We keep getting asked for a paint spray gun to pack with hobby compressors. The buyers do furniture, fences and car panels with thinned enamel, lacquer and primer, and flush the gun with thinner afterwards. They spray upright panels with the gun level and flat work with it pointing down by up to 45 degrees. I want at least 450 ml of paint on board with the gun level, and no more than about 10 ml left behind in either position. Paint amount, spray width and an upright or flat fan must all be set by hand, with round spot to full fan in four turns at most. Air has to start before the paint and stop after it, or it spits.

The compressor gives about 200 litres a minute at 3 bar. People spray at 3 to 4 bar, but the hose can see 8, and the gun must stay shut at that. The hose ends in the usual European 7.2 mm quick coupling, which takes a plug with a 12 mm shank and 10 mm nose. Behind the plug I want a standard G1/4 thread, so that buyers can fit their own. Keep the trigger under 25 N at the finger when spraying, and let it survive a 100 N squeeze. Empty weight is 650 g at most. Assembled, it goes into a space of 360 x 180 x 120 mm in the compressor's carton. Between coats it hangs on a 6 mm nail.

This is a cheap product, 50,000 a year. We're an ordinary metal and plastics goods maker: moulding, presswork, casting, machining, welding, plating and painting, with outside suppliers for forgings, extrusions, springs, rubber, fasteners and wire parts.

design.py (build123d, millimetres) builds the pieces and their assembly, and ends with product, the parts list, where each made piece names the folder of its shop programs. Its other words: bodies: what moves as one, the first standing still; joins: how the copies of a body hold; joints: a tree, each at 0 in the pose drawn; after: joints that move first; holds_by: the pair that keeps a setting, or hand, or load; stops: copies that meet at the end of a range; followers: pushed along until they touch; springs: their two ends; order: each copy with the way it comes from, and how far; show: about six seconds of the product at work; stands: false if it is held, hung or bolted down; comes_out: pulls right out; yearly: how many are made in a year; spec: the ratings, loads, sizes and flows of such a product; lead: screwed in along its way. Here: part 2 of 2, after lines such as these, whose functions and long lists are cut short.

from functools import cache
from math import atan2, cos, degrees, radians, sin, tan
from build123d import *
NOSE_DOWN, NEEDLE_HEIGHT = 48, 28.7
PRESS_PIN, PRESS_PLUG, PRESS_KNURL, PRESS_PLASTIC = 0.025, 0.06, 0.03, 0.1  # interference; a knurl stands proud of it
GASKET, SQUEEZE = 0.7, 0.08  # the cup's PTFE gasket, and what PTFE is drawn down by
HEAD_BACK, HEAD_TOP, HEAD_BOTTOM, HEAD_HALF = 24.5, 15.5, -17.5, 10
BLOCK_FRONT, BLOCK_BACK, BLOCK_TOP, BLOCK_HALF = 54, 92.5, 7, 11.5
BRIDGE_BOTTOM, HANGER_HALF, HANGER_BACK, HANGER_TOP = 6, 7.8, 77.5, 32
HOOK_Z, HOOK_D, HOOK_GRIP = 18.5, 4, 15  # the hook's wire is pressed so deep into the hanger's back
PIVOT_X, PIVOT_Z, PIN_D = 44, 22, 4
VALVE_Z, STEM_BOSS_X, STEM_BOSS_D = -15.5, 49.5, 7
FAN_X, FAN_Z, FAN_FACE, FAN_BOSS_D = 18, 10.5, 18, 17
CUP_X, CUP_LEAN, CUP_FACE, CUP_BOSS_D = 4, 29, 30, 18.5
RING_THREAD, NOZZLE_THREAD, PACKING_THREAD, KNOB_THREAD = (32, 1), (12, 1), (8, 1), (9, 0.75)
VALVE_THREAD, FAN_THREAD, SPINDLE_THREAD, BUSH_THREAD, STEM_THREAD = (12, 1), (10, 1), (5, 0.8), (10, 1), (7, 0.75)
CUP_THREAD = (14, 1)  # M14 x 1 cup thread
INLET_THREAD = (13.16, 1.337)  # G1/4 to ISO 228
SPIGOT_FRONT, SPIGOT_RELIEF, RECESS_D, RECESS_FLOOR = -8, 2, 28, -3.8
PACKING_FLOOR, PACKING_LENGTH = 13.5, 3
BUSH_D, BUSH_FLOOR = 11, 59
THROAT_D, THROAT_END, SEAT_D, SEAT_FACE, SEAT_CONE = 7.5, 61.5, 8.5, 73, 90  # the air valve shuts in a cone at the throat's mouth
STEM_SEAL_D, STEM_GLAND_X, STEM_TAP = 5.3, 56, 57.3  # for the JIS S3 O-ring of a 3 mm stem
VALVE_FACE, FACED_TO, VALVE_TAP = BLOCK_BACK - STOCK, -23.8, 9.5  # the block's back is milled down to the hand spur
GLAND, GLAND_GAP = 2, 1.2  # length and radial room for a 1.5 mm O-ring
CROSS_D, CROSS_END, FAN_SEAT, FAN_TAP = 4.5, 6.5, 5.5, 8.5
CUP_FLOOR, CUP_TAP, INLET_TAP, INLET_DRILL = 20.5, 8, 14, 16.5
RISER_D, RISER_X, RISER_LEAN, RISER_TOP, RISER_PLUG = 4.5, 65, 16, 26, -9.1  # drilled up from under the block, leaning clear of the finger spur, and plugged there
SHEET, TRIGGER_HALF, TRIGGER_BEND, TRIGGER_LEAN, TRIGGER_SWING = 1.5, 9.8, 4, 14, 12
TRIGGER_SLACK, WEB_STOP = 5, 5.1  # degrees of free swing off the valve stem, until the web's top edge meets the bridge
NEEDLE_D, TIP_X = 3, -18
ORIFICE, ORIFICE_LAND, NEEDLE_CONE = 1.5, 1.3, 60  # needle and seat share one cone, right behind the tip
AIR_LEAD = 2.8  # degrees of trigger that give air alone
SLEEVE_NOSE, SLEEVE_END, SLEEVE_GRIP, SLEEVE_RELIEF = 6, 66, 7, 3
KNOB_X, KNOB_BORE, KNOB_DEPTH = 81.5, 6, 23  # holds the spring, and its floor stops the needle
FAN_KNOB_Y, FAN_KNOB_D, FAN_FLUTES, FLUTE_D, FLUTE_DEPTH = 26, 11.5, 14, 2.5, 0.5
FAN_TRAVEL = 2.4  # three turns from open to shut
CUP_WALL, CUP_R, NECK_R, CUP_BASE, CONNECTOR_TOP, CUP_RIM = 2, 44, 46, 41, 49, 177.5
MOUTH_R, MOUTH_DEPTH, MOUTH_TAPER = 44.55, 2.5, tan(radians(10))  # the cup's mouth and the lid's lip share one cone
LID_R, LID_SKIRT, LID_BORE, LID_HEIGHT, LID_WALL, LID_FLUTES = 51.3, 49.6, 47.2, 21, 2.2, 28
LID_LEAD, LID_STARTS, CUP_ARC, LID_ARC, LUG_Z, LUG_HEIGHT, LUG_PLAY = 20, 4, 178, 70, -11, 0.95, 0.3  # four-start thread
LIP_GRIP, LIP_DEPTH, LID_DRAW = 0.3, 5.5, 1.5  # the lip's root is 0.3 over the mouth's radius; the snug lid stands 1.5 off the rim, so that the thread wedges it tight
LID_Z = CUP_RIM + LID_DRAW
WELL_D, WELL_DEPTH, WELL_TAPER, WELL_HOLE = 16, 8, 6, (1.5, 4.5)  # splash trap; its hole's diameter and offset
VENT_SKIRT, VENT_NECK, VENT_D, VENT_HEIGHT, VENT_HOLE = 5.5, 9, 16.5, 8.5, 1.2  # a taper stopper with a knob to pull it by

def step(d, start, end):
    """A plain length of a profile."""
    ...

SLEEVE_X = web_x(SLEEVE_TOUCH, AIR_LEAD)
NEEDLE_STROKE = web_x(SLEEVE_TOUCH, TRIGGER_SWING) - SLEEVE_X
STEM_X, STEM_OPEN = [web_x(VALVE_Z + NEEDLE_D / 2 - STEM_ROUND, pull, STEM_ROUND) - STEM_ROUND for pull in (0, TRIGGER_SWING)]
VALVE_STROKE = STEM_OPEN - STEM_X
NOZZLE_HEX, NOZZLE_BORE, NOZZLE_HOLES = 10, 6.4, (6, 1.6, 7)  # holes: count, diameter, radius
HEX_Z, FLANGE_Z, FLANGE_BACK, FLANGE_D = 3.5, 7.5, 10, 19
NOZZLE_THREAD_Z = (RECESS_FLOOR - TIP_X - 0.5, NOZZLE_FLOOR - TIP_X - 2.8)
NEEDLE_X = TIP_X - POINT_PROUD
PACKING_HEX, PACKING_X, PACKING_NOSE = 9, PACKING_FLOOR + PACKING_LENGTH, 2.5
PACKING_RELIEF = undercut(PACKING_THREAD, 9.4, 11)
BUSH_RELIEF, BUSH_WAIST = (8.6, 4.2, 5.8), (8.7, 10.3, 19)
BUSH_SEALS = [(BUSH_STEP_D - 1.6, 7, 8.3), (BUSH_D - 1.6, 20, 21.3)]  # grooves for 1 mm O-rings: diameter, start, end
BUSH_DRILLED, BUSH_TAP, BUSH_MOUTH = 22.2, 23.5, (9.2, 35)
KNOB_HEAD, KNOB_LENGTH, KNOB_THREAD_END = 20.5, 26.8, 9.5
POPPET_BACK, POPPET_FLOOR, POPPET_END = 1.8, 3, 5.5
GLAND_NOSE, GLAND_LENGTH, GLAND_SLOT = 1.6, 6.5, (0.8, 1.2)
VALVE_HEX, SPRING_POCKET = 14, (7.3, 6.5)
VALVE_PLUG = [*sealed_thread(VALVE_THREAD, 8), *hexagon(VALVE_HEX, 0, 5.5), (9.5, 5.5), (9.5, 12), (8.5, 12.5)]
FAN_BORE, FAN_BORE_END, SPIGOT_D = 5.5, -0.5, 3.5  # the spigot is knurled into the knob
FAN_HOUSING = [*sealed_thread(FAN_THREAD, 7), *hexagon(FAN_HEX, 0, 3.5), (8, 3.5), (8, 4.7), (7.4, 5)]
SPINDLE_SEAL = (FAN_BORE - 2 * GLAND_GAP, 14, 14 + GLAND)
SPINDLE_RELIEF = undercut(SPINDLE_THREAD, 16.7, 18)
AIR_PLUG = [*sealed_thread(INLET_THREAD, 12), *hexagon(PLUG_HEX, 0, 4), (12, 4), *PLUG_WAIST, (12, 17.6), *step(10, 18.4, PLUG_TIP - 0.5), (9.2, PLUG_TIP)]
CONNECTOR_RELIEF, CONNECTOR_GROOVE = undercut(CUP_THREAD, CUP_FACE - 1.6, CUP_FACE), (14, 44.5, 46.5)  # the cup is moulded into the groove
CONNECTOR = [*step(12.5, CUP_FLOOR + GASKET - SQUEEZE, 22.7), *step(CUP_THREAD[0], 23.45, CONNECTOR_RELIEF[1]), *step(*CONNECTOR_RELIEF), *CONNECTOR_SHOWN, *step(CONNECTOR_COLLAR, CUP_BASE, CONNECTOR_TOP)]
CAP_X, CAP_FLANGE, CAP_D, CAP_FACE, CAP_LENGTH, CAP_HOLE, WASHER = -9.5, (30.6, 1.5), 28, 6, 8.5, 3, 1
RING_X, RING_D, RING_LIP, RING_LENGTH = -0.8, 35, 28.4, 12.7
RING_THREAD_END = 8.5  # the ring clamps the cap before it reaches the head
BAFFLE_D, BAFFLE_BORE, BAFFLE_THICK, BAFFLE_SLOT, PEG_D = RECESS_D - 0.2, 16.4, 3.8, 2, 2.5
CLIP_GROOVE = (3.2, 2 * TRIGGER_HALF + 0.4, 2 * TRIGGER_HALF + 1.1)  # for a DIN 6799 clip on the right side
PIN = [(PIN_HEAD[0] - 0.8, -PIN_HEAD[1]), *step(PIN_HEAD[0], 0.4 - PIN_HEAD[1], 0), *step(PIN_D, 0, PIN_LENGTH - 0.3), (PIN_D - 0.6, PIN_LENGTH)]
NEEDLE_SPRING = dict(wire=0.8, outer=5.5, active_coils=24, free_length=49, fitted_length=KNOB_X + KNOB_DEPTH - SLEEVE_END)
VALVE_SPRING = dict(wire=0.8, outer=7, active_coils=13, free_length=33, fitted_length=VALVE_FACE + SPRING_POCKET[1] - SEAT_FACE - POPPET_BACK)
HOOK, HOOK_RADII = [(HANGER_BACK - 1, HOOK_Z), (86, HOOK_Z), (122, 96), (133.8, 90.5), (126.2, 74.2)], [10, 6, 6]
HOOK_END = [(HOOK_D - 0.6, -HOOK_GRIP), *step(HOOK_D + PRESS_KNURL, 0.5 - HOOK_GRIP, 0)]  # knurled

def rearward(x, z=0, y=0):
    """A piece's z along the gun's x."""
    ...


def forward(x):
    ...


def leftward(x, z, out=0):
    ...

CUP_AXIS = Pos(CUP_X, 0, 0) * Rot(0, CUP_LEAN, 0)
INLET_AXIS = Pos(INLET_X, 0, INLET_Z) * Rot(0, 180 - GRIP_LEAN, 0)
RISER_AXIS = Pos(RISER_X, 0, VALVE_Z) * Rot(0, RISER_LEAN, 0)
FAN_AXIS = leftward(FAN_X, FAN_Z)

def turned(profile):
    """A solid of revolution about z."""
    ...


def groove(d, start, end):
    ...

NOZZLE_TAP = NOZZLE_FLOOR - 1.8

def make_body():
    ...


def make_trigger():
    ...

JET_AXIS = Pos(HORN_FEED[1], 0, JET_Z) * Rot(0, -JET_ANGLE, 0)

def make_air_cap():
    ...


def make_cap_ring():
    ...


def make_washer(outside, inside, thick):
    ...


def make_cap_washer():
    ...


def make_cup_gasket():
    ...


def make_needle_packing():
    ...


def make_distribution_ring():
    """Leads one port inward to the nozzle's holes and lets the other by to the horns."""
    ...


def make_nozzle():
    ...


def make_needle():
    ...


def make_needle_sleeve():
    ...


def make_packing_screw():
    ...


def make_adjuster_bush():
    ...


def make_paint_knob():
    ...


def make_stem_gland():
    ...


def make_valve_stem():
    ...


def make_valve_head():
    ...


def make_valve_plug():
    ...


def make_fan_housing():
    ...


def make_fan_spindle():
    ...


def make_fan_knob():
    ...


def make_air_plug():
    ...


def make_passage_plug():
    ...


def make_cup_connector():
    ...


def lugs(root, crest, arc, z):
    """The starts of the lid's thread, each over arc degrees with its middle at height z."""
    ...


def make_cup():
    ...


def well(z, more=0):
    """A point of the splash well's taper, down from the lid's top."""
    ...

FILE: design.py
def make_lid():
    """z = 0 is the underside of its top."""
    low, lip = LID_WALL - LID_HEIGHT, MOUTH_R + LIP_GRIP
    with BuildPart() as lid:
        add(turned([(2 * LID_R, low), (2 * LID_R - 0.6, LID_WALL - 1), (2 * LID_R - 2.6, LID_WALL)]))
        with PolarLocations(LID_SKIRT + 9, LID_FLUTES, 180 / LID_FLUTES):
            add(turned([(18, low), (18.6, LID_WALL)]), mode=Mode.SUBTRACT)
        with BuildSketch(Plane.XZ) as inside:  # the skirt's inside, the lip that wedges into the cup's mouth, and the splash well
            Polygon((0, low), (LID_BORE + 0.12, low), (LID_BORE - 0.12, 0), (lip, 0), (lip - LIP_DEPTH * MOUTH_TAPER, -LIP_DEPTH), (lip - 1.7, -LIP_DEPTH), (lip - 1.8, 0),
                    (WELL_D / 2 + 1.5, 0), (WELL_D / 2 + 1.2, -WELL_DEPTH), (0, -WELL_DEPTH), align=None)
            fillet([v for v in inside.vertices().group_by(Axis.Y)[-1] if abs(v.X - lip) > 0.1], 0.6)
        revolve(axis=Axis.Z, mode=Mode.SUBTRACT)
        add(Pos(0, 0, LID_WALL) * turned([well(1.5 - WELL_DEPTH - LID_WALL), well(0)]), mode=Mode.SUBTRACT)
        with Locations((WELL_HOLE[1], 0)):
            Hole(WELL_HOLE[0] / 2)
        add(lugs(LID_BORE, LID_BORE - LUG_HEIGHT, LID_ARC, LUG_Z - (LID_LEAD / LID_STARTS - LUG_PLAY) / 2))
    return lid.part


VENT_SHOULDER, VENT_BRIM = 1.2, VENT_HEIGHT - 1.3


def make_vent():
    """Wedges in the lid's well; its air hole is out of line with the well's."""
    with BuildPart() as vent:
        add(turned([well(-VENT_SKIRT, -0.5), well(0.8 - VENT_SKIRT, PRESS_PLASTIC), well(VENT_SHOULDER, PRESS_PLASTIC), *step(VENT_NECK, VENT_SHOULDER + 0.5, VENT_BRIM - 0.4),
                    (VENT_D, VENT_BRIM), (VENT_D - 0.1, VENT_HEIGHT - 0.4), (VENT_D - 0.9, VENT_HEIGHT)]))
        add(turned([(WELL_D - 2.5, -VENT_SKIRT), (WELL_D - 2.7, -0.1), (VENT_NECK - 2.6, 0.4), (VENT_NECK - 2.8, VENT_BRIM)]), mode=Mode.SUBTRACT)
        Hole(VENT_HOLE / 2)
    return vent.part


def make_pivot_pin():
    with BuildPart() as pin:
        add(turned(PIN))
        add(groove(*CLIP_GROOVE), mode=Mode.SUBTRACT)
    return pin.part


def make_hook():
    """Lies in the gun's frame, like the body."""
    with BuildPart() as hook:
        with BuildLine(Plane.XZ):
            FilletPolyline(*HOOK, radius=HOOK_RADII)
        with BuildSketch(Plane.YZ.offset(HOOK[0][0])), Locations((0, HOOK_Z)):
            Circle(HOOK_D / 2)
        sweep()
        add(rearward(HANGER_BACK, HOOK_Z) * turned(HOOK_END))
    return hook.part


def make_spring(wire, outer, fitted_length, **_):
    return make_washer(outer, outer - 2 * wire, fitted_length)


def make_needle_spring():
    return make_spring(**NEEDLE_SPRING)


def make_valve_spring():
    return make_spring(**VALVE_SPRING)


def make_o_ring(bore, cord):
    return Torus((bore + cord) / 2, cord / 2)

def make_e_clip():
    with BuildPart() as clip:
        add(make_washer(7, CLIP_GROOVE[0], 0.6))
        with Locations((3.5, 0)):
            Box(7, 2.7, 2, mode=Mode.SUBTRACT)
    return clip.part


POSE = Pos(0, 0, NEEDLE_HEIGHT) * Rot(0, -NOSE_DOWN, 0)
CUP, FAN, INLET = POSE * CUP_AXIS, POSE * FAN_AXIS, POSE * INLET_AXIS

if __name__ == "__main__":
    plug = make_passage_plug()
    assembly = Compound(children=[
        POSE * make_body(),  # Body-1
        POSE * rearward(HANGER_BACK - 0.3, FAN_Z) * Rot(180, 0, 0) * plug,  # Passage plug-1
        POSE * RISER_AXIS * Pos(0, 0, RISER_PLUG) * plug,  # Passage plug-2
        POSE * make_hook(),  # Hook-1
        INLET * make_air_plug(),  # Air plug-1

        POSE * rearward(STEM_GLAND_X - GLAND / 2, VALVE_Z) * make_o_ring(2.5, 1.5),  # Stem O-ring-1
        POSE * rearward(STEM_GLAND_X, VALVE_Z) * make_stem_gland(),  # Stem gland-1
        POSE * rearward(STEM_X, VALVE_Z) * make_valve_stem(),  # Valve stem-1
        POSE * rearward(SEAT_FACE, VALVE_Z) * make_valve_head(),  # Valve head-1
        POSE * rearward(SEAT_FACE + POPPET_BACK, VALVE_Z) * make_valve_spring(),  # Valve spring-1
        POSE * rearward(VALVE_FACE, VALVE_Z) * Rot(0, 0, 30) * make_valve_plug(),  # Valve plug-1
        POSE * rearward(VALVE_FACE - GLAND / 2, VALVE_Z) * make_o_ring(10, 1.5),  # Plug O-ring-1
        POSE * rearward(BLOCK_FRONT) * make_adjuster_bush(),  # Adjuster bush-1
        POSE * rearward(BLOCK_FRONT + sum(BUSH_SEALS[0][1:]) / 2) * make_o_ring(8.5, 1),  # Nose O-ring-1
        POSE * rearward(BLOCK_FRONT + sum(BUSH_SEALS[1][1:]) / 2) * make_o_ring(9, 1),  # Bush O-ring-1
        FAN * Pos(0, 0, FAN_FACE) * Rot(0, 0, 12) * make_fan_housing(),  # Fan housing-1
        FAN * Pos(0, 0, FAN_FACE - GLAND / 2) * make_o_ring(8, 1.5),  # Housing O-ring-1
        FAN * make_fan_spindle(),  # Fan spindle-1
        FAN * Pos(0, 0, SPINDLE_SEAL[1] + GLAND / 2) * make_o_ring(3, 1.5),  # Spindle O-ring-1
        FAN * Pos(0, 0, FAN_KNOB_Y) * make_fan_knob(),  # Fan knob-1
        POSE * rearward(PACKING_FLOOR - SQUEEZE / 2) * make_needle_packing(),  # Needle packing-1
        POSE * rearward(PACKING_X) * make_packing_screw(),  # Packing screw-1
        POSE * rearward(RECESS_FLOOR - BAFFLE_THICK) * make_distribution_ring(),  # Distribution ring-1
        POSE * rearward(TIP_X) * make_nozzle(),  # Nozzle-1
        POSE * Pos(PIVOT_X, 0, PIVOT_Z) * make_trigger(),  # Trigger-1
        POSE * leftward(PIVOT_X, PIVOT_Z, TRIGGER_HALF) * Rot(180, 0, 0) * make_pivot_pin(),  # Pivot pin-1
        POSE * leftward(PIVOT_X, PIVOT_Z, TRIGGER_HALF - CLIP_GROOVE[1]) * Rot(180, 0, 0) * make_e_clip(),  # E-clip-1
        POSE * rearward(NEEDLE_X) * make_needle(),  # Needle-1
        POSE * rearward(SLEEVE_X) * make_needle_sleeve(),  # Needle sleeve-1
        POSE * rearward(SLEEVE_END) * make_needle_spring(),  # Needle spring-1
        POSE * rearward(KNOB_X) * make_paint_knob(),  # Paint knob-1
        POSE * forward(CAP_X) * make_air_cap(),  # Air cap-1
        POSE * forward(CAP_X - CAP_FLANGE[1]) * make_cap_washer(),  # Cap washer-1
        POSE * forward(RING_X) * make_cap_ring(),  # Cap ring-1
        CUP * Pos(0, 0, CUP_FLOOR - SQUEEZE / 2) * make_cup_gasket(),  # Cup gasket-1
        CUP * Rot(0, 0, -10) * make_cup_connector(),  # Cup connector-1
        CUP * make_cup(),  # Cup-1
        CUP * Pos(0, 0, LID_Z) * make_lid(),  # Lid-1
        CUP * Pos(0, 0, LID_Z + LID_WALL) * make_vent(),  # Vent-1
    ])


def at(x, y, z):
    return list((POSE * Pos(x, y, z)).position)


def on(axis, z):
    return list((axis * Pos(0, 0, z)).position)


def way(axis, sign=1):
    return list(Plane(axis).z_dir * sign)


def thread(size, male, start, end):
    return {"male": male, "d": size[0], "pitch": size[1], "from": list(start), "to": list(end)}


def axial(size, male, start, end, axis=Location()):
    return thread(size, male, on(axis, start), on(axis, end))


def made(name, material, finish, *threads):
    return name, {"folder": name.lower().replace(" ", "_"), "material": material, "finish": finish, **({"threads": list(threads)} if threads else {})}


def put(*copies, come, travel):
    return {"put": [c if c[0] == "@" or c[-1].isdigit() else c + "-1" for c in copies], "from": come, "travel": travel}


BACK, FRONT, LEFT, RIGHT = way(POSE * rearward(0)), way(POSE * forward(0)), [0, -1, 0], [0, 1, 0]
UP_CUP, UNDER = way(CUP), way(POSE, -1)
BRASS, STAINLESS = "brass C360", "stainless steel 303"
KNOB_OUT, RING_OUT, LID_OUT = 18 * 360, 8 * 360, 135
KNOB_TURN, FAN_TURN = 360 * NEEDLE_STROKE / KNOB_THREAD[1], 360 * FAN_TRAVEL / SPINDLE_THREAD[1]

product = {
    "name": "Gravity-feed paint spray gun",
    "yearly": 50000,
    "stands": False,
    "pieces": dict([
        made("Body", "aluminium A356", "#85878b paint",
             axial(RING_THREAD, True, SPIGOT_FRONT, -SPIGOT_RELIEF, rearward(0)), axial(NOZZLE_THREAD, False, RECESS_FLOOR, NOZZLE_TAP, rearward(0)),
             axial(PACKING_THREAD, False, HEAD_BACK, PACKING_X, rearward(0)), axial(VALVE_THREAD, False, VALVE_FACE - GLAND, VALVE_FACE - VALVE_TAP, rearward(0, VALVE_Z)),
             axial(FAN_THREAD, False, FAN_FACE - GLAND, FAN_FACE - FAN_TAP, FAN_AXIS), axial(CUP_THREAD, False, CUP_FACE, CUP_FACE - CUP_TAP, CUP_AXIS),
             axial(BUSH_THREAD, False, BUSH_FLOOR, BLOCK_FRONT, rearward(0)), axial(STEM_THREAD, False, THROAT_END, STEM_TAP, rearward(0, VALVE_Z)),
             axial(INLET_THREAD, False, 0, -INLET_TAP, INLET_AXIS)),
        made("Passage plug", BRASS, "brass"),
        made("Hook", "stainless steel 304", "stainless steel"),
        made("Air plug", "free-cutting steel 11SMnPb30", "nickel", axial(INLET_THREAD, True, AIR_PLUG[0][1], -GLAND)),
        made("Stem gland", BRASS, "brass", axial(STEM_THREAD, True, GLAND_NOSE, GLAND_LENGTH)),
        made("Valve stem", STAINLESS, "stainless steel"),
        made("Valve head", "acetal (POM)", "white plastic"),
        made("Valve spring", "stainless steel 304", "stainless steel"),
        made("Valve plug", BRASS, "chrome", axial(VALVE_THREAD, True, VALVE_PLUG[0][1], -GLAND)),
        made("Adjuster bush", BRASS, "nickel", axial(KNOB_THREAD, False, BUSH_MOUTH[1], BUSH_TAP), axial(BUSH_THREAD, True, 0, BUSH_RELIEF[1])),
        made("Fan housing", BRASS, "nickel", axial(FAN_THREAD, True, FAN_HOUSING[0][1], -GLAND), axial(SPINDLE_THREAD, False, FAN_HOUSING[-1][1], FAN_BORE_END)),
        made("Fan spindle", BRASS, "brass", axial(SPINDLE_THREAD, True, FAN_KNOB_Y, SPINDLE_RELIEF[2])),
        made("Fan knob", BRASS, "nickel"),
        made("Needle packing", "PTFE", "white plastic"),
        made("Packing screw", BRASS, "nickel", axial(PACKING_THREAD, True, PACKING_NOSE, PACKING_RELIEF[1])),
        made("Distribution ring", "acetal (POM)", "white plastic"),
        made("Nozzle", BRASS, "nickel", axial(NOZZLE_THREAD, True, *NOZZLE_THREAD_Z)),
        made("Trigger", "structural steel S355", "nickel"),  # cold-forming strip, for a hand's full force against the needle's stop
        made("Pivot pin", "cold-heading steel C10C", "nickel"),
        made("Needle", STAINLESS, "stainless steel"),
        made("Needle sleeve", BRASS, "brass"),
        made("Needle spring", "stainless steel 304", "stainless steel"),
        made("Paint knob", BRASS, "chrome", axial(KNOB_THREAD, True, 0, KNOB_THREAD_END)),
        made("Air cap", "zinc", "nickel"),
        made("Cap washer", "HDPE", "white plastic"),
        made("Cap ring", "zinc", "nickel", axial(RING_THREAD, False, 0, RING_THREAD_END)),
        made("Cup gasket", "PTFE", "white plastic"),
        made("Cup connector", BRASS, "nickel", axial(CUP_THREAD, True, CONNECTOR[1][1], CONNECTOR_RELIEF[1])),
        made("Cup", "PP", "#f1edee plastic"),
        made("Lid", "PP", "#f1edee plastic"),
        made("Vent", "HDPE", "#f1edee plastic"),
        ("E-clip", {"bought": "DIN6799 3.2"}),
        *[(f"{name} O-ring", {"bought": f"ORING {size}", "material": "rubber NBR"}) for name, size in (  # all on the air side, where no thinner reaches
            ("Stem", "2.5x1.5"), ("Plug", "10x1.5"), ("Nose", "8.5x1"), ("Bush", "9x1"), ("Housing", "8x1.5"), ("Spindle", "3x1.5"))]]),
    "bodies": {
        "frame": ["Body-1"],
        "trigger": ["Trigger-1"],
        "valve": ["Valve stem-1", "Valve head-1"],
        "needle": ["Needle-1", "Needle sleeve-1"],
        "paint knob": ["Paint knob-1"],
        "fan spindle": ["Fan spindle-1", "Spindle O-ring-1", "Fan knob-1"],
        "ring": ["Cap ring-1", "Cap washer-1"],  # the washer lies free under the ring's lip
        "cap": ["Air cap-1"],
        "lid": ["Lid-1", "Vent-1"]},
    # Nozzle, packing screw, stem gland, plugs, bush and cup connector are tightened with tools and stay put in use; they count as frame
    "joins": [["Passage plug-1", "Body-1", "press"], ["Passage plug-2", "Body-1", "press"], ["Hook-1", "Body-1", "press"], ["Air plug-1", "Body-1", "glue"],
              ["Valve head-1", "Valve stem-1", "press"], ["Needle sleeve-1", "Needle-1", "press"], ["Fan knob-1", "Fan spindle-1", "press"],
              ["Cup-1", "Cup connector-1", "overmould"], ["Vent-1", "Lid-1", "press"]],
    "joints": [
        {"name": "trigger", "type": "hinge", "on": "frame", "moves": "trigger", "at": at(PIVOT_X, 0, PIVOT_Z), "axis": LEFT, "range": [-TRIGGER_SLACK, TRIGGER_SWING],
         "holds_by": "hand"},  # the valve spring returns it to 0; the paint knob sets the far end
        {"name": "air valve", "type": "slide", "on": "frame", "moves": "valve", "at": at(STEM_GLAND_X, 0, VALVE_Z), "axis": BACK, "range": [0, VALVE_STROKE]},
        {"name": "needle", "type": "slide", "on": "frame", "moves": "needle", "at": at(BLOCK_FRONT, 0, 0), "axis": BACK, "range": [0, NEEDLE_STROKE]},
        {"name": "paint flow", "type": "screw", "on": "frame", "moves": "paint knob", "at": at(BLOCK_BACK, 0, 0), "axis": FRONT, "pitch": KNOB_THREAD[1],
         "range": [-KNOB_OUT, KNOB_TURN], "comes_out": True, "holds_by": ["Paint knob-1", "Adjuster bush-1"]},
        {"name": "fan width", "type": "screw", "on": "frame", "moves": "fan spindle", "at": on(FAN, FAN_FACE), "axis": RIGHT, "pitch": SPINDLE_THREAD[1],
         "range": [0, FAN_TURN], "holds_by": ["Spindle O-ring-1", "Fan housing-1"]},
        {"name": "ring", "type": "screw", "on": "frame", "moves": "ring", "at": at(RING_X, 0, 0), "axis": FRONT, "pitch": RING_THREAD[1], "range": [0, RING_OUT], "comes_out": True},
        {"name": "fan angle", "type": "hinge", "on": "frame", "moves": "cap", "at": at(CAP_X, 0, 0), "axis": FRONT, "after": {"ring": 90}, "holds_by": ["Air cap-1", "Nozzle-1"]},
        {"name": "lid", "type": "screw", "on": "frame", "moves": "lid", "at": on(CUP, CUP_RIM), "axis": UP_CUP, "pitch": LID_LEAD, "range": [0, LID_OUT], "comes_out": True}],
    "followers": [{"joint": "air valve", "between": ["Valve stem-1", "Trigger-1"], "toward": -1}, {"joint": "needle", "between": ["Needle sleeve-1", "Trigger-1"], "toward": -1}],
    "stops": [{"joint": "trigger", "at": -TRIGGER_SLACK, "between": ["Trigger-1", "Body-1"]}, {"joint": "air valve", "at": 0, "between": ["Valve head-1", "Body-1"]},
              {"joint": "needle", "at": 0, "between": ["Needle-1", "Nozzle-1"]}, {"joint": "needle", "at": NEEDLE_STROKE, "between": ["Needle-1", "Paint knob-1"]},
              {"joint": "paint flow", "at": KNOB_TURN, "between": ["Paint knob-1", "Needle-1"]},
              {"joint": "fan width", "at": 0, "between": ["Fan spindle-1", "Fan housing-1"]}, {"joint": "fan width", "at": FAN_TURN, "between": ["Fan spindle-1", "Body-1"]},
              {"joint": "ring", "at": 0, "between": ["Cap washer-1", "Air cap-1"]}, {"joint": "lid", "at": 0, "between": ["Lid-1", "Cup-1"]}],
    "springs": [{"copy": "Needle spring-1", "from": ["paint knob", at(KNOB_X + KNOB_DEPTH, 0, 0)], "to": ["needle", at(SLEEVE_END, 0, 0)]},
                {"copy": "Valve spring-1", "from": ["frame", at(VALVE_FACE + SPRING_POCKET[1], 0, VALVE_Z)], "to": ["valve", at(SEAT_FACE + POPPET_BACK, 0, VALVE_Z)]}],
    "order": [
        {"put": ["Body-1"]},
        put("Passage plug-1", come=BACK, travel=25), put("Passage plug-2", come=way(POSE * RISER_AXIS, -1), travel=15),
        put("Hook", come=BACK, travel=20),
        put("Air plug", come=way(INLET), travel=20),
        put("Needle packing", come=BACK, travel=85), put("Packing screw", come=BACK, travel=12),
        put("Trigger", come=UNDER, travel=70), put("Pivot pin", come=LEFT, travel=25), put("E-clip", come=FRONT, travel=8),
        put("Stem O-ring", come=BACK, travel=45), put("Stem gland", come=BACK, travel=45),
        {"group": "valve", "steps": [{"put": ["Valve stem-1"]}, put("Valve head", come=BACK, travel=15)]},
        put("@valve", come=BACK, travel=90), put("Valve spring", come=BACK, travel=45),
        {"group": "plug", "steps": [{"put": ["Valve plug-1"]}, put("Plug O-ring", come=FRONT, travel=12)]}, put("@plug", come=BACK, travel=35),
        {"group": "bush", "steps": [{"put": ["Adjuster bush-1"]}, put("Bush O-ring", come=FRONT, travel=25), put("Nose O-ring", come=FRONT, travel=12)]},
        put("@bush", come=BACK, travel=45),
        {"group": "spindle", "steps": [{"put": ["Fan spindle-1"]}, put("Spindle O-ring", come=LEFT, travel=20)]},
        {"group": "fan valve", "steps": [{"put": ["Fan housing-1"]}, put("Housing O-ring", come=RIGHT, travel=12), put("@spindle", come=RIGHT, travel=25), put("Fan knob", come=LEFT, travel=10)]},
        put("@fan valve", come=LEFT, travel=20),
        put("Distribution ring", come=FRONT, travel=12), put("Nozzle", come=FRONT, travel=20),
        {"group": "needle", "steps": [{"put": ["Needle-1"]}, put("Needle sleeve", come=BACK, travel=70)]},
        put("@needle", come=BACK, travel=120), put("Needle spring", come=BACK, travel=45), put("Paint knob", come=BACK, travel=30),
        put("Air cap", come=FRONT, travel=15), put("Cap washer", come=FRONT, travel=20), put("Cap ring", come=FRONT, travel=30),
        put("Cup gasket", come=UP_CUP, travel=15),
        {"group": "cup", "steps": [{"put": ["Cup connector-1"]}, put("Cup", come=UP_CUP, travel=15)]},  # the cup leaves its mould with the connector in it
        put("@cup", come=UP_CUP, travel=15),
        {"put": ["Lid-1"], "path": [[LID_LEAD * LID_OUT / 360 * v for v in UP_CUP], [25 * v for v in UP_CUP]], "lead": LID_LEAD, "at": on(CUP, CUP_RIM)},
        put("Vent", come=UP_CUP, travel=10)],
    "spec": {
        "grams": 606, "mates": [["Body-1", "G1/4"]],
        "work": [{"drive": "trigger", "by": "hand", "out": "needle", "travel": 3}],
        "loads": [{"in": "Body-1", "bar": 8}, {"joint": "trigger", "newtons": 100}],
        "flows": [{"of": "air", "bar": 8, "in": on(INLET, 21), "out": at(TIP_X + FLANGE_Z - 1.5, NOZZLE_HEX / 2 + 1.4, 0), "open": {"trigger": TRIGGER_SWING}, "shut": {"trigger": 0}},
                  {"of": "air", "bar": 4, "in": on(INLET, 21), "out": on(POSE * forward(CAP_X) * JET_AXIS, 2), "open": {"trigger": TRIGGER_SWING},
                   "shut": {"trigger": TRIGGER_SWING, "fan width": FAN_TURN}},
                  {"of": "paint", "bar": 0.02, "in": on(CUP, CONNECTOR_TOP - 2), "out": at(TIP_X + ORIFICE_LAND - 0.4, 0, 0), "open": {"trigger": TRIGGER_SWING}, "shut": {"trigger": 0}}]},
    "show": [{"move": {"trigger": AIR_LEAD}, "seconds": 0.5}, {"move": {"trigger": TRIGGER_SWING}, "seconds": 0.8}, {"move": {"trigger": 0}, "seconds": 0.6},
             {"move": {"ring": 90}, "seconds": 0.4}, {"move": {"fan angle": 90}, "seconds": 0.7}, {"move": {"ring": 0, "fan width": 540}, "seconds": 1},
             {"move": {"trigger": TRIGGER_SWING}, "seconds": 0.8}, {"move": {"trigger": 0}, "seconds": 0.6}, {"move": {"paint flow": 540}, "seconds": 0.8}],
}
